**Background**
A mountain municipality is buying carts by tender to carry mostly elderly residents between homes, a clinic and a roadside shop. The carts follow a wire already buried in the road and can also be driven by hand. The product is a seven-seat, wire-guided electric cart. The maker builds 100 a year. Like any small-vehicle builder, it has welding, machining, sheet-metal, plastics, trim and electronics shops, and suppliers of castings, mouldings, forgings, glass, rubber and drives.

**Goals**
- Carry seven people (525 kg with the driver) and 20 kg of luggage.
- Run at 12 km/h guided and 19 km/h by hand.
- Let passengers board with one step of at most 320 mm.
- Shelter them from rain and snow, with sides that open in summer.
- Cover 40 km a day and recharge within 12 hours from a 100 V socket.

**Constraints**
- Traction supply 48 V, motor 3.5 kW.
- Empty mass at most 650 kg.
- Length at most 4.4 m, width over mirrors 1.7 m, height 2.1 m.
- Turn within a 5.5 m radius, measured over the body.
- Fully laden: start and hold on a 15% slope, and climb 4% continuously at 12 km/h.
- Fully laden and guided: stop from 12 km/h within 5 m on a 15% descent, with nobody touching a pedal.
- If power fails, the cart must hold itself, and a driver must still be able to steer and brake it while it rolls.
- Roads are salted in winter.
- The guide wire lies 40 to 80 mm deep, with radio tags in the road.
- Number plates are 330 x 165 mm, with holes 210 mm apart.
- Wheels take a 4 x 100 mm bolt circle with M12 studs, to suit the municipal garage's tyre equipment.

# The design

**Seven seats inside a 5.5 m turn**

Laden, the cart weighs 550 + 525 + 20 = 1,095 kg if I hold the empty mass to 550 kg. Seating sets the plan. Two rows of four need benches of about 1.5 m, which makes roughly 1.9 m over the mirrors. Four rows of two add an 810 mm pitch, giving 4.75 m of length and a turn of about 6 m. Both fail. Rows of two, two and three fit a 2,940 mm wheelbase and 3.94 m overall. The price is the last bench: 1,140 mm of cushion gives three people 380 mm each.

The 320 mm step decides where the battery goes. The lowest part of the drive hangs 127 mm above the road, so a 235 mm high pack at that level would already reach 362 mm. I put it under the last bench and keep the floor at 285 mm.

The passengers sit at x = 930, 1,740 and 2,550 mm behind the front axle. With 55% of the empty mass at the rear, each rear wheel carries about 3.2 kN and each front wheel 2.2 kN. A 155/70 R12 tyre of load index 73 takes 365 kg, or 3.6 kN.

**Frame**

Two rails run under the floor. At the middle row, passengers bend them with 2.1 kN m and some 250 kg of cart adds 0.9, so each rail sees 1.5 kN m. An 80 x 40 x 2.3 tube in S355 has about 8,500 mm³ left at its bolt holes: 176 MPa at rest. Road shocks of twice the load would all but reach the 355 MPa yield point, so they have yet to be worked out. The 40 x 40 x 2 tube used elsewhere would see about 570 MPa and yield.

Behind the middle row the structure steps up over the axle. The posts stand 410 mm from the centreline and the rails 200 mm, so the cross beam between them works in torsion: 3.2 kN x 0.58 m = 1.9 kN m a side. At 60 x 80 x 5 that is 45 MPa. M8 bolts that clamp across frame tubes pass through welded-in sleeves, so the tube walls don't collapse.

**Drive and rear axle**

Climbing 4% takes 430 N plus about 160 N of rolling drag, or 154 N m at the 260 mm wheel radius. A 15% start takes 461 N m. The motor gives 15 N m rated and 55 N m peak, so I need a ratio above 10. One gear pair with a 19-tooth pinion of module 2.5 would need a wheel of about 490 mm, nearly the tyre's diameter. Two pairs, 57/19 and 78/19, give 12.3:1 in a compact case, with 175 N m rated and 640 N m peak at the wheels. At 19 km/h the motor turns at about 2,400 rpm.

The axle hangs on two trailing arms with coil-over dampers. The wheels bend it with 3.2 kN x 130 mm = 416 N m. That is 68 MPa in the 50 x 4 axle tubes, and the same moment crosses the gear case. Its side walls are therefore 14 mm thick against 7 mm round the rim. The case is sand-cast aluminium, with 3.5 degrees of draft and its joint and bores machined.

Each half shaft carries its wheel 72 mm outside the bearing, and one that breaks there sheds the wheel. At the 25 mm that the differential takes, 3.2 kN would bend it with 150 MPa at every turn, and I count three times the load for road shocks and bends. Outside the gear case the shaft therefore swells to 36 mm, and to 40 mm in its bearing and hub: 37 MPa, or 110 with the shocks. 42CrMo4 tempered to 900 MPa stands about 365 MPa in rotating bending, of which the keyway and the bearing's seat leave a third, 120 MPa. The 36 mm neck just inside the bearing sees more, 49 MPa, or 146 with the shocks; but it has neither keyway nor pressed ring, and its 4 mm radius leaves about 200 MPa. The seat's 110 of 120 MPa rests on my guess at the shocks, and a 650 kg cart would use it all. Measured wheel loads must show whether it needs a larger bearing. A shoulder on the shaft holds the 6208 bearing.

A spring-applied 60 N m brake on the motor shaft holds 2.8 kN at the road; a 15% slope asks 1.6 kN.

**Steering and braking with and without a driver**

The front wheels ride on double wishbones. A rack travel of 70 mm each way turns the inner wheel 48 degrees and the outer 39, so the bumper corner sweeps about 5.0 m.

Turning the tyres at standstill takes about 175 N m a wheel (0.8 x 2.2 kN x 100 mm). Straight ahead that is 3.2 kN at the rack. At full lock the inner steering lever has shrunk to 39 mm and the rack needs 6.4 kN, or 47 N m at the pinion. The servo, through a 2:1 pair, gives 29 N m rated and 87 N m peak, so it can do this only for short spells. A spring-engaged clutch joins the hand wheel to the pinion whenever its coil is dead. It carries 40 N m, so an unaided driver has to let the cart roll before reaching full lock.

One hydraulic circuit set serves foot and motor. A second servo, coaxial with the pedal, pushes the pedal's back edge with a pin; under the foot the pedal simply leaves the pin. Its 45 N m peak gives 1.0 kN at the 19 mm master cylinder, 3.6 MPa, and 260 N m at each 190 mm disc with a pad friction of 0.35. The cart slows at 3.7 m/s² on the level and 2.2 on a 15% descent. If the motor holds the speed for the half second that the servo needs to react, the cart stops in 4.2 m.

**Shell, shelter and seats**

At 100 carts a year, steel injection moulds for large panels have too few parts to serve. Cowl, dash, rear body and roof are vacuum-formed, which asks for draft, generous radii and routed edges. Bumpers are rotomoulded. The roof is longer than our router's table, so two panels meet over a cross bow. Twelve bonded studs on six bows carry it. Fabric curtains with clear windows and zips hang below; one extruded pillar section, turned end for end, covers both front pillars. I allow a 300 N sideways pull on a pillar 1 m up, as people will hold on there; the stress in its bolted foot is still to be calculated.

Knuckles are investment-cast steel, wheels gravity die-cast aluminium, hubs and half shafts turned. Tube is sawn and jig-drilled; brackets are laser-cut. Frame steel is coated against salt.

I buy the motor, brake, differential, servos, rack, clutch, hydraulics, dampers, battery, power units, lamps, glass and bearings.

**Wiring, assembly and service**

The main loom follows the inside of the left rail and the rear brake hoses the right. The 25 mm² motor cables have slack for axle travel. The stop button and the charger's interlock sit in one enable line: either opens the contactor and sets the holding brake.

The welded frame takes the rack, front corners and finished rear axle first, then floor, controls, electrics, body, seats, canopy, curtains, roof and wheels. The last cushion lifts off its pegs and uncovers a hatch to the battery's terminals. To change the battery, the bench has to be unbolted, as its front rail stands over the case.

**Check against the brief**

- Payload and luggage: the parts worked above carry them at rest by calculation; the rest, and fatigue, to be tested.
- Empty mass, 650 kg: not shown yet. 550 kg is my target; the parts, wheel brakes included, have to be added up and the cart weighed.
- Size: met, at 3.94 m long, 1.53 m over mirrors and 1.88 m high, against 4.4, 1.7 and 2.1 m.
- Turn: met, 5.0 m.
- Step: met, 288 mm over the step's ribs.
- Supply, motor and speeds: met; 48 V, 3.5 kW, 12 and 19 km/h.
- Slopes: met at 550 kg empty with grip under both rear wheels, 154 of 175 N m continuous, 461 of 640 N m peak and 1.6 of 2.8 kN holding; missed with one on ice.
- Guided stop: 4.2 m calculated, to be tested with real pads.
- Power failure: missed on a 15% slope with one rear wheel on ice, where the brake can't hold the cart. With grip under both it holds, and the pedal still works. The hand wheel must also turn the dead servo through its gears; that effort is to be tested.
- Range: 5.4 kWh against 1.8 kWh of rolling drag (160 N x 40 km); losses and hills to be tested.
- Charging: 105 Ah at 10 A takes 10.5 hours, plus the taper at the end; to be tested.
- Wire and tags: the coils hang 132 mm above the road; reception to be tested.
- Weather shelter and resistance to salt: to be tested. For summer, each side opens at three zips.
- Plates and wheel bolt circle: met; 330 x 165 mm with holes 210 mm apart, and four M12 studs on 100 mm.

Weak spots remain. An emergency stop through the holding brake puts 739 N m on a differential rated at 700. That differential is open, so one rear wheel on ice limits both drive and holding. To drive off there, the cart needs a locking one. To keep the cart from rolling away and spare the differential, the holding brake must give way to a spring-applied brake on each rear wheel, each good for at least 452 N m (1.74 kN x 260 mm, on a 15% slope with the empty mass at its 650 kg limit), so that either can hold the cart alone. That costs mass and room beside the discs, and whether a single tyre grips well enough is to be tested. And with everyone aboard, only about 19 mm of upward rear wheel travel is left. The rear needs stiffer springs or dampers with more than 46 mm of stroke, and I must settle which before release.

I haven't yet put the wheel brakes or a locking differential into the model that follows, and I won't release it for building until it has both. The brakes' springs, their release and their place beside the discs have to be worked out.

design.py (build123d, millimetres) builds the pieces and their assembly, and ends with product, the parts list, where each made piece names the folder of its shop programs. Its other words: bodies: what moves as one, the first standing still; joins: how the copies of a body hold; joints: a tree, each at 0 in the pose drawn; stops: copies that meet at the end of a range; loops: pins that close a linkage; couples: gears, screws, belts and cables; followers: pushed along until they touch; rolls: how it runs on the floor; springs: their two ends; order: each copy with the way it comes from, and how far; show: about six seconds of the product at work; along: threaded on before the wire is fixed; carries: the load of its use; yearly: how many are made in a year; spec: the ratings, loads, sizes and flows of such a product; drives: what moves each axis; tools: tool points with their payload; harnesses: wires and cables with their ends, holds and runs, cut to length; tolerances: datums, sizes and fits that matter, by piece. Part 1 of 6:

FILE: design.py
"""Seven-seat wire-guided electric cart. X runs rearward from the front axle, Y to the cart's right."""

from functools import cache
from math import acos, asin, atan2, cos, degrees, hypot, radians, sin, sqrt, tan

from build123d import *


# ---------------------------------------------------------------- main sizes
WHEELBASE = 2940
TRACK = 1080
AXLE_Z = 260  # also the tyre's radius
FRAME_TOP = 280
ROW_PITCH = 810

# stock sheet and plate
THIN, LIGHT, SHEET, BRACKET, PLATE, HEAVY = 1.52, 1.9, 2.28, 3.42, 6.35, 9.53
FLOOR_Z = FRAME_TOP + SHEET
SKIN = 4  # wall of formed and rotomoulded panels
LINING = 3  # wall of inner panels

# stock tube: width, height, wall; or diameter, wall
RAIL_TUBE = (40, 80, 2.3)
BEAM_TUBE = (60, 80, 5)
POST_TUBE = (40, 60, 4)
ARM_TUBE = (40, 60, 3)
FRAME_TUBE = (40, 40, 2)
SEAT_TUBE = (60, 30, 1.5)
PILLAR_TUBE = (30, 50, 2)
BOW_TUBE = (25, 25, 1.5)
CARRIER_TUBE = (25, 25, 3)  # the tail box and its basket hang on it
ROUND_TUBE = (25, 2)
CRUSH_TUBE = (12, 1.5)  # welded in and dressed flush wherever an M8 bolt clamps across a frame tube
HALF = FRAME_TUBE[0] / 2

# metric threads: pitch, clearance hole, hexagon across flats, height of bolt head, of plain nut
PITCH = {3: 0.5, 4: 0.7, 5: 0.8, 6: 1, 8: 1.25, 10: 1.5, 12: 1.75, 14: 2, 16: 2, 22: 1.5, 38: 1.5}
CLEAR = {3: 3.4, 4: 4.5, 5: 5.5, 6: 6.6, 8: 9, 10: 11, 12: 13}
FLATS = {5: 8, 6: 10, 8: 13, 10: 16, 12: 18, 16: 24}
HEAD = {5: 3.5, 6: 4, 8: 5.3, 10: 6.4, 12: 7.5}
NUT = {5: 4.7, 6: 5.2, 8: 6.8, 10: 8.4, 12: 10.8, 16: 14.8}
PILOT, PASS = 3.8, 5.5  # holes for the 4.8 tapping screw

X, Y, Z = Vector(1, 0, 0), Vector(0, 1, 0), Vector(0, 0, 1)
SIDES = (-1, 1)  # left, right
CUT, KEEP = Mode.SUBTRACT, Mode.INTERSECT
AT = {}  # the places of each piece's copies


# ---------------------------------------------------------------- features
def aim(point, z=Z, x=None):
    """The place at a point whose Z, and X if given, run along these directions."""
    z = Vector(z).normalized()
    x = Vector(x) if x is not None else X if abs(z.X) < 0.7 else Y
    return Location(Plane(Vector(point), x_dir=x - z * x.dot(z), z_dir=z))


def spot(place, *point):
    """Where a point of a placed piece lies."""
    return (place * Pos(*point)).position


def heading(place, way):
    """Where a direction of a placed piece points."""
    return spot(place, *way) - place.position


def side_view(y=0):
    """A sketch plane at y with X to the right and Z upward."""
    return Plane.XZ.offset(-y)


def outline(corners, plane=Plane.XY, grow=0):
    """A sketch through corners (u, v) or (u, v, radius), grown or shrunk all round."""
    with BuildSketch(plane) as sketch:
        Polygon(*[c[:2] for c in corners], align=None)
        for u, v, *radius in corners:
            if radius:
                fillet(sketch.vertices().sort_by_distance((u, v, 0))[0], radius[0])
        if grow:
            offset(amount=grow, kind=Kind.INTERSECTION)
    return sketch.sketch


def oblong(u0, u1, v0, v1, *radius):
    """The corners of a rectangle."""
    return [(u0, v0, *radius), (u1, v0, *radius), (u1, v1, *radius), (u0, v1, *radius)]


def mirrored(corners):
    """Corners, and their images across the first axis."""
    return corners + [(u, -v, *r) for u, v, *r in reversed(corners) if v]


def circle_of(count, radius, start=0):
    """Points on a bolt circle."""
    turns = [radians(start + 360 * k / count) for k in range(count)]
    return [(radius * cos(a), radius * sin(a)) for a in turns]


def slab(corners, z0, z1, mode=Mode.ADD):
    """An outline in plan, from z0 to z1."""
    extrude(outline(corners, Plane.XY.offset(z0)), z1 - z0, dir=Z, mode=mode)


def drafted(corners, z0, z1, lean, grow=0):
    """An outline in plan at z0 that narrows by an angle up to z1."""
    with BuildPart() as prism:
        extrude(outline(corners, Plane.XY.offset(z0), grow), z1 - z0, dir=Z)
        draft(prism.faces().sort_by(Axis.Z)[1:-1], Plane.XY.offset(z0), lean)
    return prism.part


def border(faces):
    """The edges round a patch of faces."""
    edges = [e for f in faces for e in f.edges()]
    return [e for e in edges if edges.count(e) == 1]


def creases(part):
    """The sharp edges at which a solid is hollow."""
    found = []
    for edge in part.edges():
        sides = [face.normal_at(edge @ 0.5) for face in part.faces() if edge in face.edges()]
        if sides[0].get_angle(sides[-1]) > 3 and part.is_inside(edge @ 0.5 + (sides[0] - sides[-1]).normalized() * 0.2):
            found.append(edge)
    return found


def across(corners, y0, y1, mode=Mode.ADD, grow=0):
    """An outline in side view, from y0 to y1."""
    extrude(outline(corners, side_view(y0), grow), y1 - y0, dir=Y, mode=mode)


def along(corners, x0, x1, mode=Mode.ADD, grow=0):
    """A section (y, z), from x0 to x1."""
    extrude(outline(corners, Plane.YZ.offset(x0), grow), x1 - x0, dir=X, mode=mode)


def block(x0, x1, y0, y1, z0, z1, *radius, mode=Mode.ADD):
    """A box, with round upright edges if a radius is given."""
    slab(oblong(x0, x1, y0, y1, *radius), z0, z1, mode)


def rod(d, start, end, mode=Mode.ADD):
    """A cylinder between two points."""
    way = Vector(end) - Vector(start)
    with Locations(aim(Vector(start) + way / 2, way)):
        Cylinder(d / 2, way.length, mode=mode)


def drill(d, points, way=Z, reach=20):
    """Holes through points, reaching so far to either side."""
    with Locations(*[aim(p, way) for p in points]):
        Cylinder(d / 2, 2 * reach, mode=CUT)


def turned(profile, mode=Mode.ADD):
    """A profile (radius, z), revolved about Z."""
    revolve(outline(profile, Plane.XZ), Axis.Z, mode=mode)


def ring(bore, d, z0, z1, edge=0):
    """A ring about Z, with chamfered edges if a size is given."""
    a, b, e = bore / 2, d / 2, edge
    chamfered = [(a + e, z0), (b - e, z0), (b, z0 + e), (b, z1 - e), (b - e, z1), (a + e, z1), (a, z1 - e), (a, z0 + e)]
    turned(chamfered if edge else oblong(a, b, z0, z1))


def tube(stock, x0, x1, start=0, end=0):
    """A length of stock tube along X; start and end lean the cuts toward +X at the top."""
    over = stock[-2] * bool(start or end)
    with BuildSketch(Plane.YZ.offset(x0 - over)) as section:
        if len(stock) == 2:
            Circle(stock[0] / 2)
            Circle(stock[0] / 2 - stock[1], mode=CUT)
        else:
            w, h, wall = stock
            RectangleRounded(w, h, 2 * wall)
            RectangleRounded(w - 2 * wall, h - 2 * wall, wall, mode=CUT)
    extrude(section.sketch, x1 - x0 + 2 * over, dir=X)
    if over:
        split(bisect_by=Plane((x0, 0, 0), z_dir=X.rotate(Axis.Y, start)), keep=Keep.TOP)
        split(bisect_by=Plane((x1, 0, 0), z_dir=X.rotate(Axis.Y, end)), keep=Keep.BOTTOM)


def bent(path, radius, d, wall=0):
    """Tube or wire bent through the points of a path."""
    with BuildLine() as line:
        FilletPolyline(*path, radius=radius)
    with BuildSketch(Plane(path[0], z_dir=Vector(path[1]) - Vector(path[0]))) as section:
        Circle(d / 2)
        if wall:
            Circle(d / 2 - wall, mode=CUT)
    sweep(section.sketch, line.wire())


def hexagon(flats, z0, z1, mode=Mode.ADD):
    slab(circle_of(6, flats / sqrt(3)), z0, z1, mode)


def angle(leg_u, leg_v, t):
    """The section of sheet bent square, with the outer corner at the origin and an inside radius of 1.5 t."""
    return [(0, 0, 2.5 * t), (leg_u, 0), (leg_u, t), (t, t, 1.5 * t), (t, leg_v), (0, leg_v)]


def teeth(module, count, z0, z1):
    """Involute spur teeth of 20 degrees, the first one on +X."""
    pitch = module * count / 2
    base, root, tip = pitch * cos(radians(20)), pitch - 1.25 * module, pitch + module
    involute = lambda r: degrees(tan(acos(min(base / r, 1))) - acos(min(base / r, 1)))
    half = lambda r: 90 / count - degrees(BACKLASH / 2 / pitch) + involute(pitch) - involute(r)
    foot = max(base, root)
    radii = [foot + (tip - foot) * k / 4 for k in range(5)]
    edges = []
    for k in range(count):
        on = lambda r, way, k=k: (X * r).rotate(Axis.Z, 360 * k / count + way * half(r))
        edges += [Edge.make_spline([on(r, way) for r in radii]) for way in SIDES]
        edges += [Edge.make_line(on(root, way), on(foot, way)) for way in SIDES if foot > root]
        edges += [Edge.make_line(on(tip, -1), on(tip, 1)), Edge.make_line(on(root, 1), on(root, -1, k + 1))]
    extrude(Pos(0, 0, z0) * Face(Wire(edges)), z1 - z0, dir=Z)


def key_shape(length, width, plane):
    """The outline of a DIN 6885 A key, along the plane's X."""
    with BuildSketch(plane) as sketch:
        SlotOverall(length, width)
    return sketch.sketch


def both(x, y, z):
    """A point on the left and its image on the right."""
    return [(x, s * y, z) for s in SIDES]


def facing(points, way=Z):
    """Places for screws or nuts whose heads look this way."""
    return [aim(p, way) for p in points]


def within(frames, places):
    """Places repeated in each of several frames."""
    return [frame * place for frame in frames for place in places]


# ---------------------------------------------------------------- standard parts
@cache
def make_bolt(d, length):
    with BuildPart() as bolt:
        turned([(0, -length), (d / 2 - 0.6, -length), (d / 2, 0.6 - length), (d / 2, 0), (0, 0)])
        hexagon(FLATS[d], 0, HEAD[d])
    return bolt.part


@cache
def make_cap_screw(d, length):
    head = {5: 8.5, 6: 10, 8: 13, 10: 16}[d] / 2
    with BuildPart() as screw:
        turned([(0, -length), (d / 2 - 0.6, -length), (d / 2, 0.6 - length), (d / 2, 0), (head, 0), (head, d), (0, d)])
        hexagon(round(0.8 * d), 0.45 * d, d, CUT)
    return screw.part


@cache
def make_pan_screw(d, length):
    point = 0.8 * d if d not in PITCH else 0.4  # tapping screws are pointed
    with BuildPart() as screw:
        turned([(0, -length), (d / 2 - point / 2, -length), (d / 2, point - length), (d / 2, 0), (0.94 * d, 0),
                (0.94 * d, 0.45 * d), (0.6 * d, 0.8 * d), (0, 0.8 * d)])
        block(-0.4 * d, 0.4 * d, -0.1 * d, 0.1 * d, 0.4 * d, d, mode=CUT)
        block(-0.1 * d, 0.1 * d, -0.4 * d, 0.4 * d, 0.4 * d, d, mode=CUT)
    return screw.part


@cache
def make_lock_nut(d):
    with BuildPart() as nut:
        hexagon(FLATS[d], 0, NUT[d])
        turned([(0, NUT[d]), (0.47 * FLATS[d], NUT[d]), (0.4 * FLATS[d], NUT[d] + 0.3 * d), (0, NUT[d] + 0.3 * d)])
        drill(d, [(0, 0)], reach=2 * d)
    return nut.part


@cache
def make_nut(d):
    with BuildPart() as nut:
        hexagon(FLATS[d], 0, NUT[d])
        drill(d, [(0, 0)])
    return nut.part


@cache
def make_panel_nut():
    with BuildPart() as nut:
        hexagon(27, 0, 5)
        drill(22, [(0, 0)])
    return nut.part


@cache
def make_ring(bore, d, length, edge=0):
    """Washers, seals, sleeves and spacers."""
    with BuildPart() as piece:
        ring(bore, d, 0, length, edge)
    return piece.part


@cache
def make_pin(d, length):
    with BuildPart() as pin:
        rod(d, (0, 0, 0), (0, 0, length))
        chamfer(pin.edges().filter_by(GeomType.CIRCLE), d / 10)
    return pin.part


BEARINGS = {6007: (35, 62, 14), 6204: (20, 47, 14), 6205: (25, 52, 15), 6208: (40, 80, 18), 6804: (20, 32, 7)}


def make_bearing_ring(number, outer, edge=0.3):
    bore, d, width = BEARINGS[number]
    race = bore + 0.32 * (d - bore)
    return make_ring(race + 0.1, d, width, edge) if outer else make_ring(bore, race, width, edge)


@cache
def make_key(width, height, length):
    with BuildPart() as key:
        extrude(key_shape(length, width, Plane.XY), height)
    return key.part


@cache
def make_square_key(width, height, length):
    with BuildPart() as key:
        block(-length / 2, length / 2, -width / 2, width / 2, 0, height)
    return key.part


@cache
def make_spring_pin(d, length):
    with BuildPart() as pin:
        ring(0.6 * d, d, 0, length, d / 15)
        block(-d / 16, d / 16, -d, 0, 0, length, mode=CUT)
    return pin.part


RIVET_HOLE, RIVET_HEAD, RIVET_THREAD = 9, 1.5, (-10, -16.5)  # blind rivet nut M6


@cache
def make_rivet_nut():
    z0, z1 = RIVET_THREAD
    with BuildPart() as nut:  # its neck folds to a collar behind the wall
        turned([(3.6, RIVET_HEAD), (6.5, RIVET_HEAD), (6.5, 0), (RIVET_HOLE / 2, 0), (RIVET_HOLE / 2, z1), (3, z1), (3, z0),
                (3.6, z0)])
    return nut.part


# ---------------------------------------------------------------- where the body meets the frame
NOSE_X = -366  # rear face of the front bumper
FRAME_FRONT = NOSE_X + RIVET_HEAD
COWL_TOP, DASH_TOP, DECK_TOP, PLINTH_TOP = 706, 810, 585, 705
ROOF_TOP, ROOF_EDGE_Z = 1880, 1775
PILLAR_X, PILLAR_Y, PILLAR_RAKE = -120, 575, 26
REAR_PILLAR_X = 3045
LEAN = 2.5  # the sides lean in by this angle
FOOT_BOLT_Y = (495, 535)
PILLAR_BOLTS = [p for y in FOOT_BOLT_Y for p in both(PILLAR_X, y, COWL_TOP)]
REAR_PILLAR_BOLTS = [p for y in FOOT_BOLT_Y for p in both(REAR_PILLAR_X, y, PLINTH_TOP)]
BUMPER_SCREWS = [p for z in (270, 370) for p in both(FRAME_FRONT + BRACKET, 260, z)]
TAIL_X = 3338  # inner face of the rear body
TAIL_SCREWS = [p for y in (110, 330) for p in both(TAIL_X - BRACKET, y, 335)]
FLAP_SCREWS = [p for y in (495, 585) for p in both(TAIL_X - BRACKET, y, 325)]
SEAT_RAIL_X = (800, 1140)  # in the first row
STAND_BOLT_X = (800, 960)
STAY_X, STAY_Y, STAY_PITCH = 156, 280, 60  # middle of each dash stay, and between its two screws
DASH_SCREWS = [p for end in SIDES for p in both(STAY_X + end * STAY_PITCH / 2, STAY_Y, DASH_TOP)]

# ---------------------------------------------------------------- frame
RAIL_Y, SILL_Y, REAR_RAIL_Y = 200, 560, 410
RAIL_Z, CROSS_Z = FRAME_TOP - RAIL_TUBE[1] / 2, FRAME_TOP - HALF
FRAME_BOTTOM = FRAME_TOP - RAIL_TUBE[1]
CROSS_X = [360 + 400 * k for k in range(5)]
BEAM_X = 2360
BEAM_FRONT, BEAM_REAR = BEAM_X - BEAM_TUBE[0] / 2, BEAM_X + BEAM_TUBE[0] / 2
REAR_RAIL_TOP, REAR_RAIL_END = DECK_TOP - SKIN, 3075
REAR_RAIL_BOTTOM = REAR_RAIL_TOP - ARM_TUBE[1]
REAR_SEAT_BOLTS = [p for x in SEAT_RAIL_X for p in both(x + 2 * ROW_PITCH, REAR_RAIL_Y, DECK_TOP)]
STAND_BOLTS = [p for row in (0, 1) for x in STAND_BOLT_X for p in both(x + row * ROW_PITCH, RAIL_Y, FLOOR_Z)]
STEP_SCREW_X, STEP_SCREW_Y = [460 + 450 * k for k in range(5)], 562
SENSOR_X = -290
TOWER_X, TOWER_TOP, BRIDGE_Y = 110, 622, 280
BRIDGE_TOP = TOWER_TOP + 2 * HALF
COLUMN_BEAM_X, COLUMN_BOLT_Y = 226, (-BRIDGE_Y, -195)
STRUT_SLOPE = 38
STRUT_LENGTH = (TAIL_X - BRACKET - REAR_RAIL_END) / cos(radians(STRUT_SLOPE))
STRUT_END = Vector(TAIL_X - BRACKET, 0, REAR_RAIL_TOP - 30 - STRUT_LENGTH * sin(radians(STRUT_SLOPE)))
TAIL = Pos(STRUT_END) * Rot(0, -LEAN, 0) * Pos(-STRUT_END)  # the tail leans in like the sides
BEARER_LENGTH = 250


@cache
def make_tube(stock, length, start=0, end=0):
    """A sawn length without holes."""
    with BuildPart() as piece:
        tube(stock, 0, length, start, end)
    return piece.part


@cache
def make_main_rail():
    with BuildPart() as rail:
        tube(RAIL_TUBE, FRAME_FRONT + BRACKET, BEAM_FRONT)
        drill(CRUSH_TUBE[0], [(SENSOR_X, 0)] + [(x, 0) for x, y, z in STAND_BOLTS[::2]], reach=50)
    return rail.part


@cache
def make_sill():
    with BuildPart() as sill:
        tube(FRAME_TUBE, CROSS_X[0] - HALF, BEAM_FRONT)
        drill(PILOT, [(x, 0, HALF) for x in STEP_SCREW_X])
    return sill.part


@cache
def make_cross_member(length):
    with BuildPart() as member:
        tube(FRAME_TUBE, -length / 2, length / 2)
        drill(PILOT, [(0, 0, HALF)])
    return member.part


@cache
def make_bridge():
    with BuildPart() as bridge:
        tube(FRAME_TUBE, PILLAR_X - HALF, COLUMN_BEAM_X + HALF)
        drill(CRUSH_TUBE[0], [(COLUMN_BEAM_X, 0)], reach=30)
    return bridge.part


@cache
def make_pillar_beam():
    with BuildPart() as beam:
        tube(FRAME_TUBE, -570, 570)
        drill(CRUSH_TUBE[0], [(y, 0) for x, y, z in PILLAR_BOLTS], reach=30)
        drill(PILOT, [(y, 0, HALF) for x, y, z in COWL_SCREWS])
    return beam.part


@cache
def make_column_beam():
    with BuildPart() as beam:
        tube(FRAME_TUBE, HALF - BRIDGE_Y, BRIDGE_Y - HALF)
        drill(CRUSH_TUBE[0], [(COLUMN_BOLT_Y[1], 0)], reach=30)
    return beam.part


@cache
def make_rear_rail():
    with BuildPart() as rail:
        tube(ARM_TUBE, 14, REAR_RAIL_END - BEAM_FRONT, 25)
        drill(CRUSH_TUBE[0], [(x - BEAM_FRONT, 0) for x, y, z in REAR_SEAT_BOLTS[::2]], reach=40)
    return rail.part


def tower_blank():
    """The plate (y, z) that stands over both rails and carries the wishbones' pivots."""
    inner, outer, edge = RAIL_Y - HALF - 0.2, RAIL_Y + HALF + 0.2, PIVOT_Y + 27
    half = [(inner, 235), (inner, FRAME_TOP), (outer, FRAME_TOP), (outer, 140, 20), (edge, 140, 20), (edge, 420, 100),
            (BRIDGE_Y + HALF, 540, 100), (BRIDGE_Y + HALF, TOWER_TOP)]
    slab(half + [(-y, z, *r) for y, z, *r in reversed(half)], 0, BRACKET)
    drill(CLEAR[12], [(s * PIVOT_Y, z) for s in SIDES for z in WISHBONE_Z])


@cache
def make_front_tower():
    with BuildPart() as plate:
        tower_blank()
        for s in SIDES:
            block(s * 165 - 45, s * 165 + 45, 330, 580, 0, BRACKET, 30, mode=CUT)
        drill(CLEAR[5], [(y, z) for x, y, z in CONTROLLER_SCREWS])
        drill(CLEAR[8], [HORN_AT[1:]])
    return plate.part


@cache
def make_rear_tower():
    with BuildPart() as plate:
        tower_blank()
        slab([(-210, 335, 15), (-92, 335, 15), (-92, 478, 15), (-160, 478, 15), (-160, 550, 15), (-210, 550, 15)],
             0, BRACKET, CUT)  # steering shaft
        drill(CLEAR[10], [(y, RACK_Z) for y in RACK_FOOT_Y])
        drill(26, [(PEDAL_Y, PUSHROD_Z)])
        drill(CLEAR[6], [(y, z) for x, y, z in CYLINDER_SCREWS + ACCELERATOR_SCREWS])
        block(110, 210, 490, 580, 0, BRACKET, 30, mode=CUT)  # loom
    return plate.part


@cache
def make_tower_rib():
    with BuildPart() as rib:
        slab([(0, 160), (20, 160, 8), (90, FRAME_BOTTOM + 6, 8), (90, FRAME_TOP - 6, 8), (20, 410, 8), (0, 410)], 0, BRACKET)
    return rib.part


@cache
def make_bumper_plate():
    with BuildPart() as plate:
        block(-285, 285, FRAME_BOTTOM, 390, 0, BRACKET, 10)
        block(-150, 150, 245, 345, 0, BRACKET, 30, mode=CUT)
        drill(7, [(y, z) for x, y, z in BUMPER_SCREWS])
        drill(24, [(s * PIVOT_Y, WISHBONE_Z[1]) for s in SIDES])  # ways in for the upper wishbones' bolts
    return plate.part


@cache
def make_tail_plate():
    with BuildPart() as plate:
        block(-610, 610, 310, 385, 0, BRACKET, 10)
        drill(7, [(y, z) for x, y, z in TAIL_SCREWS])
        drill(PASS, [(y, z) for x, y, z in FLAP_SCREWS])
    return plate.part


@cache
def make_gusset():
    with BuildPart() as gusset:
        slab([(0, 0, 5), (0, -285, 5), (45, -285, 5), (80, -110, 120), (300, -45, 5), (300, 0, 5)], 0, BRACKET)
    return gusset.part


@cache
def make_lug(height, base, hole):
    """A plate that stands on its base and takes a pivot bolt."""
    r = 1.5 * hole
    with BuildPart() as lug:
        slab([(-base / 2, 0), (base / 2, 0), (r, height + r, r - 4), (-r, height + r, r - 8)], 0, BRACKET)
        drill(hole + 0.2, [(0, height)])
    return lug.part


def lug_pair(base, toward, axis, gap, thickness=BRACKET):
    """Places for two lugs that stand a gap apart round a base point."""
    place = aim(base, axis, Vector(toward).cross(Vector(axis)))
    return [place * Pos(0, 0, -gap / 2 - thickness), place * Pos(0, 0, gap / 2)]


STAY = (26, 84, 14)  # flange, length along the cart, from the web to the screws


@cache
def make_dash_stay():
    """Its web stands along the cart, so that a hand on the switches doesn't rock the dash."""
    flange, length, screw = STAY
    with BuildPart() as stay:
        across([(u - screw, -v, *r) for u, v, *r in angle(flange, DASH_TOP - LINING - BRIDGE_TOP, LIGHT)], -length / 2, length / 2)
        drill(PILOT, both(0, STAY_PITCH / 2, 0))
    return stay.part


def crosswise(x, y, z):
    """The place of a tube that runs across the cart."""
    return Location((x, y, z), (0, 0, 90))


def upright(x, y, z):
    """The place of a tube that stands up."""
    return Location((x, y, z), (0, -90, 0))


def bulkhead(x):
    """The place of a plate drawn in (y, z)."""
    return Location(Plane.YZ.offset(x))


OUTRIGGER_Y = (RAIL_Y + SILL_Y) / 2
AT["Main rail"] = [Pos(p) for p in both(0, RAIL_Y, RAIL_Z)]
AT["Cross member"] = [crosswise(x, 0, CROSS_Z) for x in CROSS_X]
AT["Outrigger"] = [crosswise(*p) for x in CROSS_X for p in both(x, OUTRIGGER_Y, CROSS_Z)]
AT["Sill"] = [Pos(p) for p in both(0, SILL_Y, CROSS_Z)]
AT["Rear beam"] = [crosswise(BEAM_X, -SILL_Y - HALF, RAIL_Z)]
AT["Rear post"] = [upright(*p) for p in both(BEAM_X, REAR_RAIL_Y, FRAME_TOP)]
AT["Rear rail"] = [Pos(p) for p in both(BEAM_FRONT, REAR_RAIL_Y, REAR_RAIL_TOP - ARM_TUBE[1] / 2)]
AT["Gusset"] = [Location((BEAM_FRONT + 8, s * (REAR_RAIL_Y + HALF + BRACKET / 2) + BRACKET / 2, REAR_RAIL_TOP - 8),
                         (90, 0, 0)) for s in SIDES]
AT["Deck post"] = [upright(*p) for p in both(REAR_PILLAR_X, REAR_RAIL_Y, REAR_RAIL_TOP)]
AT["Pillar beam"] = [crosswise(PILLAR_X, 0, COWL_TOP - SKIN - HALF), crosswise(REAR_PILLAR_X, 0, PLINTH_TOP - SKIN - HALF)]
AT["Tail strut"] = [Location(p, (0, STRUT_SLOPE, 0)) for p in both(REAR_RAIL_END, REAR_RAIL_Y, REAR_RAIL_TOP - 30)]
AT["Tail plate"] = [bulkhead(TAIL_X - BRACKET)]
AT["Battery bearer"] = [Pos(p) for p in both(BEAM_REAR, RAIL_Y, CROSS_Z)]
AT["Bumper plate"] = [bulkhead(FRAME_FRONT)]
AT["Front tower"] = [bulkhead(-TOWER_X - BRACKET)]
AT["Rear tower"] = [bulkhead(TOWER_X)]
AT["Tower rib"] = [aim((end * (TOWER_X + BRACKET), y, 0), Y * -end, X * end) * Pos(0, 0, -BRACKET / 2)
                   for x, y, z in both(0, RAIL_Y + HALF + BRACKET / 2, 0) for end in SIDES]
AT["Bridge"] = [Pos(p) for p in both(0, BRIDGE_Y, TOWER_TOP + HALF)]
AT["Column beam"] = [crosswise(COLUMN_BEAM_X, 0, TOWER_TOP + HALF)]
AT["Rail sleeve"] = [upright(x, s * RAIL_Y, FRAME_BOTTOM) for s in SIDES for x in [SENSOR_X] + [p[0] for p in STAND_BOLTS[::2]]]
AT["Deck sleeve"] = [upright(x, s * REAR_RAIL_Y, REAR_RAIL_BOTTOM) for s in SIDES for x, y, z in REAR_SEAT_BOLTS[::2]]
AT["Beam sleeve"] = ([upright(x, y, z - SKIN - 2 * HALF) for x, y, z in PILLAR_BOLTS + REAR_PILLAR_BOLTS]
                     + [upright(COLUMN_BEAM_X, y, TOWER_TOP) for y in COLUMN_BOLT_Y])
AT["Dash stay"] = [Location((STAY_X, s * STAY_Y, DASH_TOP - LINING), (0, 0, -90 * s)) for s in SIDES]

# ---------------------------------------------------------------- floor and side steps
MAT, STEP_INNER, STEP_OUTER, STEP_X = 3, 546, 656, (388, 2620)
FLOOR_SCREWS = [(x, y, FLOOR_Z + MAT) for x in CROSS_X[2::2] for y in (-OUTRIGGER_Y, 0, OUTRIGGER_Y)]
FLOOR_LEAD_AT = (1780, -100, FLOOR_Z)  # leads of the charger and the 12 V battery
EARTH_AT = (1690, -300, FLOOR_Z)  # the mains earth of floor and frame


@cache
def make_floor():
    with BuildPart() as floor:
        slab(mirrored([(235, 250, 10), (325, 250, 10), (325, SILL_Y + HALF, 10), (BEAM_FRONT - 2, SILL_Y + HALF, 10)]), 0, SHEET)
        drill(CLEAR[8], [p[:2] for p in STAND_BOLTS])
        drill(PASS, [p[:2] for p in FLOOR_SCREWS + LINER_SCREWS] + [p for x in STEP_SCREW_X for p in both(x, SILL_Y, 0)])
        drill(PILOT, [(p.X, p.Y) for p in feet("Charger", "Auxiliary battery")])
        drill(PASS, [(p.X, p.Y) for p in feet("Tag antenna")])
        drill(30, [FLOOR_LEAD_AT[:2]])
        drill(CLEAR[6], [EARTH_AT[:2]])
    return floor.part


@cache
def make_floor_mat():
    x0, x1, half = PEDESTAL_FOOT
    with BuildPart() as mat:
        block(LINER_REAR + 1, BEAM_FRONT - 4, 1 - STEP_INNER, STEP_INNER - 1, 0, MAT)
        for shift in (0, ROW_PITCH):
            block(x0 + shift, x1 + shift, -half, half, 0, MAT, 60, mode=CUT)
        drill(PASS, [p[:2] for p in FLOOR_SCREWS] + [(p.X, p.Y) for p in feet("Tag antenna")])
    return mat.part


STEP_RIBS = [p for y in range(576, 640, 12) for p in ((y, 3), (y + 1, 5.5), (y + 5, 5.5), (y + 6, 3))]
STEP_SECTION = [(y - SILL_Y, z, *r) for y, z, *r in [
    (STEP_INNER, 0), (STEP_INNER, 3), *STEP_RIBS, (STEP_OUTER, 3, 10), (STEP_OUTER, -58, 6), (STEP_OUTER - 20, -58),
    (STEP_OUTER - 20, -55), (STEP_OUTER - 3, -55, 3), (STEP_OUTER - 3, 0, 7)]]


@cache
def make_side_step(side):
    with BuildPart() as step:
        along([(side * y, z, *r) for y, z, *r in STEP_SECTION], *STEP_X)
        drill(PASS, [(x, 0) for x in STEP_SCREW_X])
    return step.part


@cache
def make_step_bracket():
    root, tip = SILL_Y + HALF, STEP_OUTER - 11
    with BuildPart() as bracket:
        slab([(root, CROSS_Z - 16), (tip, FLOOR_Z - 16, 4), (tip, FLOOR_Z), (root + 4, FLOOR_Z), (root, CROSS_Z + 16)], 0, BRACKET)
    return bracket.part


@cache
def make_mud_flap():
    with BuildPart() as flap:
        block(-75, 75, -148, 15, 0, MAT, 12)
        drill(PASS, [(y - TRACK / 2, 0) for x, y, z in FLAP_SCREWS if y > 0])
    return flap.part


AT["Floor"] = [Pos(0, 0, FRAME_TOP)]
AT["Floor mat"] = [Pos(0, 0, FLOOR_Z)]
AT["Left step"], AT["Right step"] = [[Pos(p)] for p in both(0, SILL_Y, FLOOR_Z)]
AT["Step bracket"] = [aim((x, 0, 0), X * s, Y * s) * Pos(0, 0, -BRACKET / 2) for s in SIDES for x in STEP_SCREW_X]
AT["Floor screw"] = facing(FLOOR_SCREWS + [p for x in STEP_SCREW_X for p in both(x, SILL_Y, FLOOR_Z + 3)])
AT["Mud flap"] = [bulkhead(TAIL_X - BRACKET - MAT) * Pos(s * TRACK / 2, FLAP_SCREWS[0][2]) for s in SIDES]
AT["Flap screw"] = facing([(TAIL_X + SKIN, y, z) for x, y, z in FLAP_SCREWS], X)
AT["Flap nut"] = facing([(x - MAT, y, z) for x, y, z in FLAP_SCREWS], -X)

# ---------------------------------------------------------------- wheels, hubs and disc brakes
# A corner's Z runs outward along the wheel's axis, from the kingpin's plane.
KINGPIN_Y = 455
WHEEL_Z = TRACK / 2 - KINGPIN_Y
CORNERS = [Location((x, s * KINGPIN_Y, AXLE_Z), (-90 * s, 0, 0)) for x in (0, WHEELBASE) for s in SIDES]
FRONT_CORNERS, REAR_CORNERS = CORNERS[:2], CORNERS[2:]
STUDS = circle_of(4, 50, 45)  # PCD 4 x 100, M12
BEAD_R, FLANGE_R, RIM_HALF = 152, 166, 51  # rim 12 x 4.00B
WHEEL_SEAT, NUT_SEAT, WHEEL_FACE = 25, 41, 53  # from the wheel's middle plane
SPIGOT_D, SPOKES = 60, 5
HUB_FLANGE = (93, 105)
DISC_Z, DISC_R = (65, 73), 95
CALIPER_Z, CALIPER_BOLTS = 32, [(-62, 33), (-62, -33)]
CALIPER_EAR = 12  # thickness on the knuckle
RIM_OUTSIDE = [(FLANGE_R, -62), (FLANGE_R, -RIM_HALF - 3), (FLANGE_R - 4, -RIM_HALF), (BEAD_R, -RIM_HALF, 3),
               (BEAD_R, -24), (138, -4, 3), (138, 18, 3), (BEAD_R, 30), (BEAD_R, RIM_HALF, 3),
               (FLANGE_R - 4, RIM_HALF), (FLANGE_R, RIM_HALF + 3), (FLANGE_R, 62)]
WHEEL_FRONT = [(158, 62), (155, 57), (147, 57, 3), (144, 44, 4), (128, 46, 30), (76, WHEEL_FACE, 60)]
WHEEL_BACK = [(69, WHEEL_SEAT), (80, 36), (125, 34), (129, 30), (131, -6), (145, -26), (147, -56), (158, -62)]
WHEEL_WINDOW = mirrored([(68, 0, 22), (116, 44, 5), (128, 0, 110)])
SPOKE_SLOT = oblong(92, 123, -4, 4, 3.5)


def wheel_openings():
    """Five windows, five slots in the spokes and the nuts' pockets, which all flare toward the face."""
    with Locations(*[(x, y, NUT_SEAT + 10) for x, y in STUDS]):
        Cone(14, 16, 20, mode=CUT)
    for corners, turn, flare in ((WHEEL_WINDOW, 0, 6), (SPOKE_SLOT, 180 / SPOKES, 4)):
        for k in range(SPOKES):
            plane = Plane.XY.rotated((0, 0, turn + 360 * k / SPOKES))
            loft([outline(corners, plane.offset(28)), outline(corners, plane.offset(60), flare)], mode=CUT)


@cache
def make_wheel():
    r = SPIGOT_D / 2
    with BuildPart() as wheel:
        turned([(r, WHEEL_SEAT + 1), (r + 1, WHEEL_SEAT), *WHEEL_BACK, *RIM_OUTSIDE, *WHEEL_FRONT, (r, WHEEL_FACE)])
        wheel_openings()
        drill(CLEAR[12], STUDS, reach=70)
        drill(11.5, [VALVE.position], heading(VALVE, Z), 14)
    return wheel.part


VALVE = aim((139.5, 0, 44), (-sin(radians(25)), 0, cos(radians(25)))) * Pos(0, 0, -9)


@cache
def make_valve():
    with BuildPart() as valve:
        turned([(0, -8), (5.75, -8), (5.75, 14), (4, 24), (4, 28), (5, 28), (5, 37), (0, 37)])
    return valve.part


@cache
def make_tyre():
    half = 76
    outside = [(BEAD_R, 32), (BEAD_R, RIM_HALF - 3), (BEAD_R + 3, RIM_HALF), (FLANGE_R + 1, RIM_HALF), (180, half - 4, 14),
               (222, half + 1, 60), (AXLE_Z, half - 15, 16)]
    inside = [(AXLE_Z - 14, half - 24), (241, half - 16), (225, half - 9), (188, half - 13), (170, 32)]
    with BuildPart() as tyre:
        turned(mirrored(outside) + mirrored(inside[::-1])[::-1])
        for z in (-33, -11, 11, 33):
            turned(oblong(AXLE_Z - 6, AXLE_Z + 1, z - 2.5, z + 2.5), CUT)
        with PolarLocations(AXLE_Z, 36, 5), Locations((0, 0, -58), (0, 0, 58)):
            Box(12, 6, 34, mode=CUT)
    return tyre.part


@cache
def make_centre_cap():
    r = SPIGOT_D / 2
    with BuildPart() as cap:
        turned([(r - 4, -12), (r - 0.5, -12), (r + 0.04, -11), (r + 0.04, 0), (r + 2, 0), (r + 2, 2), (r - 2, 5), (0, 5),
                (0, 1), (r - 4, 1)])
    return cap.part


@cache
def make_wheel_nut():
    with BuildPart() as nut:
        hexagon(FLATS[12], 0, 9.6)
        turned([(0, 0), (13, 0), (13, 1.8), (9, 3.5), (0, 3.5)])  # the flange lies deep in the wheel's pocket
        turned([(0, 9.6), (8.5, 9.6), (8.5, 24, 8), (0, 24)])
        rod(12, (0, 0, 0), (0, 0, 16), CUT)
    return nut.part


@cache
def make_wheel_stud():
    with BuildPart() as stud:
        turned([(0, -4), (9, -4), (9, 0), (6.5, 0), (6.5, 11), (6, 12), (6, 46), (0, 46)])
    return stud.part


def hub_flange(barrel):
    """The outside of a hub from its barrel to the spigot's end."""
    z0, z1 = HUB_FLANGE
    r = SPIGOT_D / 2 - 0.05
    return [(barrel, z0, 2), (60, z0), (61, z0 + 1), (61, z1 - 1), (60, z1), (r, z1), (r, 119), (r - 1, 120)]


FRONT_BEARING_Z = (40, 88)
HUB_GRIP = 0.02  # interference on the outer rings, which turn under the load


@cache
def make_front_hub():
    a, b = FRONT_BEARING_Z
    r = (BEARINGS[6205][1] - HUB_GRIP) / 2
    with BuildPart() as hub:
        turned([(r, a + 0.5), (26.5, a), (32, a), (33, a + 1), *hub_flange(33), (26.5, 120), (r, 119.5), (r, b), (22, b),
                (22, a + 15), (r, a + 15)])
        drill(13, STUDS, reach=120)
    return hub.part


REAR_BEARING_Z = CALIPER_Z - HEAVY  # outer face of the rear wheel bearing


@cache
def make_rear_hub():
    z = REAR_BEARING_Z
    with BuildPart() as hub:
        turned([(20, z + 0.5), (20.5, z), (26, z), (26, z + 2), (30, z + 8), *hub_flange(30), (25.5, 120), (25.5, 104),
                (20, 104)])
        drill(13, STUDS, reach=120)
        block(0, 23.3, -6, 6, 0, 120, mode=CUT)  # DIN 6885 keyway
    return hub.part


@cache
def make_brake_disc():
    z0, z1 = DISC_Z
    seat, face = HUB_FLANGE[1], WHEEL_Z + WHEEL_SEAT
    with BuildPart() as disc:
        turned([(62, z0), (DISC_R, z0), (DISC_R, z1), (67, z1, 1), (67, face - 1), (66, face), (SPIGOT_D / 2, face),
                (SPIGOT_D / 2, seat + 1), (SPIGOT_D / 2 + 1, seat), (62, seat)])
        drill(CLEAR[12], STUDS, reach=120)
    return disc.part


CALIPER_PORT = (-92, 0, CALIPER_Z)


@cache
def make_caliper():
    with BuildPart() as caliper:
        block(-125, -70, -42, 42, CALIPER_Z + 6, 92, 12)
        rod(236, (0, 0, 0), (0, 0, 100), KEEP)
        rod(44, CALIPER_PORT, Vector(CALIPER_PORT) + Z * 20)  # cylinder
        for x, y in CALIPER_BOLTS:
            block(x - 22, x + 10, y - 9, y + 9, CALIPER_Z, CALIPER_Z + 18, 8)
        rod(2 * DISC_R + 4, (0, 0, DISC_Z[0] - 0.3), (0, 0, DISC_Z[1] + 0.3), CUT)
        drill(8, [(x, y, CALIPER_Z) for x, y in CALIPER_BOLTS])
    return caliper.part


WHEELS = within(CORNERS, [Location((0, 0, WHEEL_Z))])
AT["Wheel"] = AT["Tyre"] = WHEELS
AT["Valve"] = within(WHEELS, [VALVE])
AT["Centre cap"] = within(WHEELS, [Pos(0, 0, WHEEL_FACE)])
AT["Wheel nut"] = within(WHEELS, [Pos(x, y, NUT_SEAT) for x, y in STUDS])
AT["Wheel stud"] = within(CORNERS, [Pos(x, y, HUB_FLANGE[0]) for x, y in STUDS])
AT["Front hub"], AT["Rear hub"] = FRONT_CORNERS, REAR_CORNERS
AT["Brake disc"] = AT["Caliper"] = CORNERS
AT["Caliper bolt"] = [bolt for corners, grip in ((FRONT_CORNERS, CALIPER_EAR), (REAR_CORNERS, HEAVY))
                      for bolt in within(corners, facing([(x, y, CALIPER_Z - grip) for x, y in CALIPER_BOLTS], -Z))]

# ---------------------------------------------------------------- front suspension
PIVOT_Y, BALL_RISE, POST_HALF = 245, 95, 62
WISHBONE_Z = (AXLE_Z - BALL_RISE, AXLE_Z + BALL_RISE)
WISHBONE = KINGPIN_Y - PIVOT_Y
WISHBONES = [Location((0, s * PIVOT_Y, z), (0, 0, 90 - 90 * s)) for s in SIDES for z in WISHBONE_Z]
LEG_TUBE, LEG_SPREAD, EYE_D = (25, 2.5), (80, 8), 46
LEG = aim((LEG_SPREAD[0], 0, 0), Z, (LEG_SPREAD[1] - LEG_SPREAD[0], WISHBONE, 0))
SLEEVE_D, BUSH_FLANGE = 30, 3
BUSH_BORE = 18.25  # runs free on its spacer once it is pressed in and warm
LONG_PIVOT, SHORT_PIVOT = 2 * TOWER_X, 56  # between the plates that a pivot bolt clamps
END_FLOAT = {LONG_PIVOT: 0.7, SHORT_PIVOT: 0.4}  # the long sleeves are sawn, the short ones turned
STEERING_ARM = (105, 24, 11)  # behind and inboard of the kingpin; half thickness
DAMPER, SPRING_SEAT, EYE_WIDTH, EYE_GAP = 230, 45, 21.6, 22.3  # eye to eye, eye to spring, across an eye, between lugs
DROOP, BUMP = 18, 28  # at the damper, from the ride height with two aboard
SPRING_LENGTH, SPRING_SQUEEZE = DAMPER - 2 * SPRING_SEAT, DROOP + 1
FRONT_SPRING, REAR_SPRING = (72, 11, 6), (74, 12, 5.5)  # outside, wire, coils: 110 and 160 N/mm
FRONT_LUG = 20
PERCH_Z = WISHBONE_Z[1] + LEG_TUBE[0] / 2
PERCH_Y = BRIDGE_Y + sqrt(DAMPER ** 2 - (TOWER_TOP - PERCH_Z - PLATE - 2 * FRONT_LUG) ** 2)


def sleeve_length(span):
    return span - 2 * BUSH_FLANGE - END_FLOAT[span]


def knuckle_casting():
    x, inboard, half = STEERING_ARM
    with BuildPart() as casting:
        rod(36, (0, -POST_HALF, 0), (0, POST_HALF, 0))
        turned([(0, -20), (24, -20), (24, CALIPER_Z - 2), (16, FRONT_BEARING_Z[0] - 2), (16, FRONT_BEARING_Z[0]),
                (0, FRONT_BEARING_Z[0])])
        across([(0, 20), (x + 16, 12 - inboard, 12), (x + 13, -15 - inboard, 12), (0, -16)], -half, half)
        slab(mirrored([(0, 22), (-55, 44, 15), (-73, 44, 10)]), CALIPER_Z - CALIPER_EAR, CALIPER_Z)
    return casting.part


@cache
def make_knuckle():
    with BuildPart() as knuckle:
        add(knuckle_casting())
        drill(25, [(0, 0)], reach=50)
        drill(14, both(0, POST_HALF, 0), Y, 26)
        drill(12.5, [(STEERING_ARM[0], 0, -STEERING_ARM[1])], Y)
        drill(CLEAR[8], CALIPER_BOLTS, reach=50)
    return knuckle.part


SPINDLE_THREAD = (106, 128)


@cache
def make_spindle():
    z0, z1 = SPINDLE_THREAD
    with BuildPart() as spindle:
        turned([(0, -26), (16, -26), (17, -25), (17, -20), (12.53, -20), (12.53, 38), (12.495, 39), (12.495, z0 - 5),
                (11.5, z0 - 4), (6.5, z0 - 4), (6.5, z0), (8, z0), (8, z1 - 1.5), (6.5, z1), (0, z1)])
    return spindle.part


@cache
def make_wishbone_leg():
    back = LEG.inverse()
    eye = spot(back, 0, WISHBONE, 0)
    with BuildPart() as leg:
        tube(LEG_TUBE, 5, eye.X - 8)
        drill(SLEEVE_D, [(0, 0)], heading(back, X), 40)
        drill(EYE_D, [eye])
    return leg.part


@cache
def make_pivot_bush():
    with BuildPart() as bush:
        turned([(BUSH_BORE / 2, 0), (SLEEVE_D / 2, 0), (SLEEVE_D / 2, BUSH_FLANGE), (12.03, BUSH_FLANGE), (12.03, 22), (11.5, 23),
                (BUSH_BORE / 2, 23)])
    return bush.part


@cache
def make_spring_perch():
    with BuildPart() as perch:
        slab([(-50, -28, 5), (50, -28, 5), (31, 28, 5), (-31, 28, 5)], 0, PLATE)
    return perch.part


def ball_seat(radius, opening):
    """The hollow for a ball at the origin, open toward -Z by a cone's half angle."""
    Sphere(radius + 0.04, mode=CUT)
    turned([(0, 0), (30 * tan(radians(opening)), -30), (0, -30)], CUT)


@cache
def make_ball_housing():
    with BuildPart() as housing:
        turned([(0, -15), (21, -15), (21, -12), (18, -12), (18, 13), (15, 16), (0, 16)])
        ball_seat(12, 47)
    return housing.part


STUD_SEAT = POST_HALF - BALL_RISE


@cache
def make_ball_stud():
    with BuildPart() as stud:
        Sphere(12)
        turned([(0, STUD_SEAT - 20), (7, STUD_SEAT - 20), (7, -26), (14, -26), (14, -21, 4), (6, -20), (6, 0), (0, 0)])
        hexagon(19, STUD_SEAT, -26)
    return stud.part


def damper_eye(z):
    rod(28, (0, -EYE_WIDTH / 2, z), (0, EYE_WIDTH / 2, z))
    drill(10.1, [(0, 0, z)], Y)


PISTON = (100, 110)


@cache
def make_damper_body():
    top = PISTON[1] + DROOP
    with BuildPart() as damper:
        turned([(0, 10), (9, 10), (9, 26), (19, 32), (19, top + 20), (6.05, top + 20), (6.05, top), (15.05, top),
                (15.05, PISTON[0] - BUMP), (0, PISTON[0] - BUMP)])
        damper_eye(0)
    return damper.part


def make_road_spring(outside, wire):
    return make_ring(outside - 2 * wire, outside, SPRING_LENGTH)


@cache
def make_spring_collar():
    with BuildPart() as collar:
        turned([(19, -4), (38, -4), (38, 0), (24, 0), (24, 8), (19, 8)])
    return collar.part


@cache
def make_damper_rod():
    seat = DAMPER - SPRING_SEAT
    with BuildPart() as damper:
        turned([(0, PISTON[0]), (15, PISTON[0]), (15, PISTON[1]), (6, PISTON[1]), (6, seat - 7), (24, seat - 7), (24, seat),
                (38, seat), (38, seat + 4), (9, seat + 6), (9, DAMPER - 10), (0, DAMPER - 10)])
        damper_eye(DAMPER)
    return damper.part


def pivot_set(middle, axis, span, cheek=BRACKET):
    """Places of a bushed pivot's sleeve, spacer, bushes, bolt and nut."""
    place, half = aim(middle, axis), sleeve_length(span) / 2
    ends = lambda z: [place * Pos(0, 0, -z), place * aim((0, 0, z), -Z)]
    return {"sleeve": ends(half)[:1], "spacer": ends(span / 2)[:1], "bush": ends(half + BUSH_FLANGE),
            "bolt": ends(-span / 2 - cheek)[:1], "nut": ends(-span / 2 - cheek)[1:]}


def place_pivots(name, pivots):
    for part in pivots[0]:
        AT[f"{name} {part}"] = [place for pivot in pivots for place in pivot[part]]


place_pivots("Wishbone", [pivot_set(w.position, -X, LONG_PIVOT) for w in WISHBONES])
AT["Wishbone leg"] = within(WISHBONES, [LEG, Rot(0, 180, 0) * LEG])
AT["Wishbone eye"] = within(WISHBONES, [Pos(0, WISHBONE, -12)])
AT["Spring perch"] = within(WISHBONES[1::2], [Pos(0, PERCH_Y - PIVOT_Y, LEG_TUBE[0] / 2)])
AT["Ball housing"] = AT["Ball stud"] = [aim((0, s * KINGPIN_Y, z), Z * (z - AXLE_Z)) for s in SIDES for z in WISHBONE_Z]
AT["Knuckle"] = AT["Spindle"] = FRONT_CORNERS
AT["Front bearing inner"] = AT["Front bearing outer"] = within(FRONT_CORNERS, [Pos(0, 0, z) for z in FRONT_BEARING_Z])
AT["Bearing spacer"] = within(FRONT_CORNERS, [Pos(0, 0, FRONT_BEARING_Z[0] + 15)])
AT["Spindle washer"] = within(FRONT_CORNERS, [Pos(0, 0, SPINDLE_THREAD[0] - 3)])
AT["Spindle nut"] = within(FRONT_CORNERS, [Pos(0, 0, SPINDLE_THREAD[0])])
AT["Front damper lug"] = ([lug for p in both(0, PERCH_Y, PERCH_Z + PLATE) for lug in lug_pair(p, Z, X, EYE_GAP)]
                          + [lug for p in both(0, BRIDGE_Y, TOWER_TOP) for lug in lug_pair(p, -Z, X, EYE_GAP)])

# ---------------------------------------------------------------- rear swing arm
SWING_X, SWING_Z, REAR_DAMPER_X = 2425, 195, 2708
ARM_TOP, ARM_BOTTOM = SWING_Z + ARM_TUBE[1] / 2, SWING_Z - ARM_TUBE[1] / 2
REAR_LUG = (REAR_RAIL_BOTTOM - ARM_TOP - DAMPER) / 2
LUG_FORK, LUG_EYE = (50, 24, 12), 18  # length of the jaws, their depth at root and tip; metal round the pivot
AXLE_TUBE = (50, 4)
SADDLE = (80, 11)  # length; distance from the arm's middle, so that a pair stands on the arm just within its side walls
U_BOLT = (10, 30, 118, 27)  # wire, bend radius, leg, distance from the arm's middle
U_BOLT_HOLES = [(a * U_BOLT[1], b * U_BOLT[3]) for b in SIDES for a in SIDES]


@cache
def make_swing_lug():
    """A pivot plate that forks over the rear beam and keeps its section square under the post. X is up, Y rearward."""
    reach, root, tip = LUG_FORK
    jaw, corner = BEAM_TUBE[1] / 2 + 0.2, 2 * BEAM_TUBE[2]
    u, v = SWING_Z - RAIL_Z, SWING_X - BEAM_REAR
    with BuildPart() as lug:
        slab([(-jaw, 0, corner), (-jaw, -reach), (-jaw - tip, -reach, 5), (-jaw - root, 0, 40), (-jaw - root, v + LUG_EYE, LUG_EYE),
              (u + LUG_EYE, v + LUG_EYE, 40), (jaw + root, root, root), (jaw + root, -corner, 40), (jaw + tip, -reach, 5),
              (jaw, -reach), (jaw, 0, corner)], 0, PLATE)
        drill(12.2, [(u, v)])
    return lug.part


@cache
def make_swing_arm():
    with BuildPart() as arm:
        tube(ARM_TUBE, -28, WHEELBASE - SWING_X + 50)
        drill(SLEEVE_D, [(0, 0)], Y, 30)
    return arm.part


@cache
def make_axle_saddle():
    with BuildPart() as saddle:
        block(-SADDLE[0] / 2, SADDLE[0] / 2, ARM_TOP - AXLE_Z, -14, 0, HEAVY)
        drill(AXLE_TUBE[0], [(0, 0)])
    return saddle.part


@cache
def make_u_bolt():
    d, r, leg, _ = U_BOLT
    with BuildPart() as bolt:
        with BuildLine(Plane.XZ):
            Line((r, -leg), (r, 0))
            CenterArc((0, 0), r, 0, 180)
            Line((-r, 0), (-r, -leg))
        with BuildSketch(Plane((r, 0, -leg))):
            Circle(d / 2)
        sweep()
    return bolt.part


@cache
def make_clamp_plate():
    with BuildPart() as plate:
        block(-45, 45, -41, 41, 0, HEAVY, 12)
        drill(CLEAR[10], U_BOLT_HOLES)
    return plate.part


place_pivots("Swing", [pivot_set((SWING_X, s * REAR_RAIL_Y, SWING_Z), Y * s, SHORT_PIVOT, PLATE) for s in SIDES])
AT["Swing lug"] = [lug for p in both(BEAM_REAR, REAR_RAIL_Y, RAIL_Z) for lug in lug_pair(p, X, Y, SHORT_PIVOT, PLATE)]
AT["Swing arm"] = [Pos(p) for p in both(SWING_X, REAR_RAIL_Y, SWING_Z)]
AT["Swing brace"] = [crosswise(SWING_X + 95, HALF - REAR_RAIL_Y, SWING_Z)]
AT["Axle saddle"] = [Location((WHEELBASE, s * REAR_RAIL_Y + b * SADDLE[1] + HEAVY / 2, AXLE_Z), (90, 0, 0))
                     for s in SIDES for b in SIDES]
AT["U-bolt"] = [Pos(WHEELBASE, s * REAR_RAIL_Y + b * U_BOLT[3], AXLE_Z) for s in SIDES for b in SIDES]
AT["Clamp plate"] = [Pos(p) for p in both(WHEELBASE, REAR_RAIL_Y, ARM_BOTTOM - HEAVY)]
AT["U-bolt nut"] = within(AT["Clamp plate"], facing(U_BOLT_HOLES, -Z))
AT["Rear damper lug"] = (
    [lug for p in both(REAR_DAMPER_X, REAR_RAIL_Y, ARM_TOP) for lug in lug_pair(p, Z, Y, EYE_GAP)]
    + [lug for p in both(REAR_DAMPER_X, REAR_RAIL_Y, REAR_RAIL_BOTTOM) for lug in lug_pair(p, -Z, Y, EYE_GAP)])

# each damper's lower eye, upper eye and the axis of its bolts
DAMPER_EYES = ([(Vector(0, s * PERCH_Y, PERCH_Z + PLATE + FRONT_LUG), Vector(0, s * BRIDGE_Y, TOWER_TOP - FRONT_LUG), -X)
                for s in SIDES]
               + [(Vector(REAR_DAMPER_X, s * REAR_RAIL_Y, ARM_TOP + REAR_LUG),
                   Vector(REAR_DAMPER_X, s * REAR_RAIL_Y, REAR_RAIL_BOTTOM - REAR_LUG), Y * s) for s in SIDES])
DAMPERS = [aim(low, high - low, axis.cross(high - low)) for low, high, axis in DAMPER_EYES]
AT["Damper body"] = AT["Damper rod"] = DAMPERS
AT["Spring collar"] = within(DAMPERS, [Pos(0, 0, SPRING_SEAT)])
AT["Front spring"], AT["Rear spring"] = AT["Spring collar"][:2], AT["Spring collar"][2:]
AT["Damper bolt"] = within(DAMPERS, facing([(0, EYE_GAP / 2 + BRACKET, z) for z in (0, DAMPER)], Y))
AT["Damper nut"] = within(DAMPERS, facing([(0, -EYE_GAP / 2 - BRACKET, z) for z in (0, DAMPER)], -Y))


def swing_range(pivot, low, high):
    """The angles of droop and bump at which an arm's damper tops and bottoms out."""
    a, b = (low - Vector(pivot)).length, (high - Vector(pivot)).length
    opening = lambda length: degrees(acos((a * a + b * b - length * length) / (2 * a * b)))
    return [round(opening(DAMPER) - opening(DAMPER + travel), 2) for travel in (DROOP - 0.02, 0.02 - BUMP)]


# ---------------------------------------------------------------- transaxle
MODULE, PINION_TEETH, FIRST_TEETH, FINAL_TEETH, BACKLASH = 2.5, 19, 57, 78, 0.12

COUNTER_X = MODULE * (PINION_TEETH + FINAL_TEETH) / 2
MOTOR_X = COUNTER_X + MODULE * (PINION_TEETH + FIRST_TEETH) / 2
GEAR_TILT = 35
GEARBOX = aim((WHEELBASE, 0, AXLE_Z), Y, (-X).rotate(Axis.Y, GEAR_TILT))
HALVES = [GEARBOX * Rot(180, 0, 0), GEARBOX]
CASE_ROOM, CASE_DEPTH, CASE_WALL, CASE_PAD, CASE_FLANGE = (106, 58), 55, 7, 77, 12
CASE_SIDE, BOSS_FILLET = 14, 5  # the side walls carry the axle tubes, and with them the cart's weight
CASE_DRAFT = 3.5
FLANK = degrees(acos((CASE_ROOM[0] - CASE_ROOM[1]) / MOTOR_X))  # direction of the straight walls' normal
BEARING_BACK = CASE_DEPTH + 14
AXLE_BOLTS = circle_of(4, 45, 45)
MOTOR_BOLTS, MOTOR_SPIGOT = circle_of(3, 40), 56
# three ways in for the key of the motor's screws, of which the highest is the breather; oil level and filler; drain
PLUGS = [(MOTOR_X + x, y) for x, y in MOTOR_BOLTS] + [(-78, 20), (-50, 70)]
PLUG_SEAT, PLUG_BOSS = CASE_DEPTH + CASE_SIDE + 2, 14
RING_BOLTS = circle_of(6, 56)
PINION_WIDTH, GEAR_WIDTH, COLLAR = 30, 28, 7
MOTOR_LENGTH, BRAKE_BOLTS, BRAKE_SEAT = 225, circle_of(3, 72.5), 56  # brake of size 14: three M8 on 145
AXLE_END = (-7, circle_of(4, 48, 45), 14)  # start of the bearing housing in its corner, retainer screws, depth of their holes
REAR_SHOULDER = REAR_BEARING_Z - BEARINGS[6208][2]  # inner face of the rear wheel bearing
SHAFT = (18, KINGPIN_Y + 103)  # the half shaft's ends, from the middle of the cart
HUB_KEY = (12, 8, 50, KINGPIN_Y + 70)


def case_point(grow, end, turn):
    """A point so far outside the gear room, round the axle (end 0) or the motor (1)."""
    return Vector(end * MOTOR_X, 0) + (X * (CASE_ROOM[end] + grow)).rotate(Axis.Z, turn)
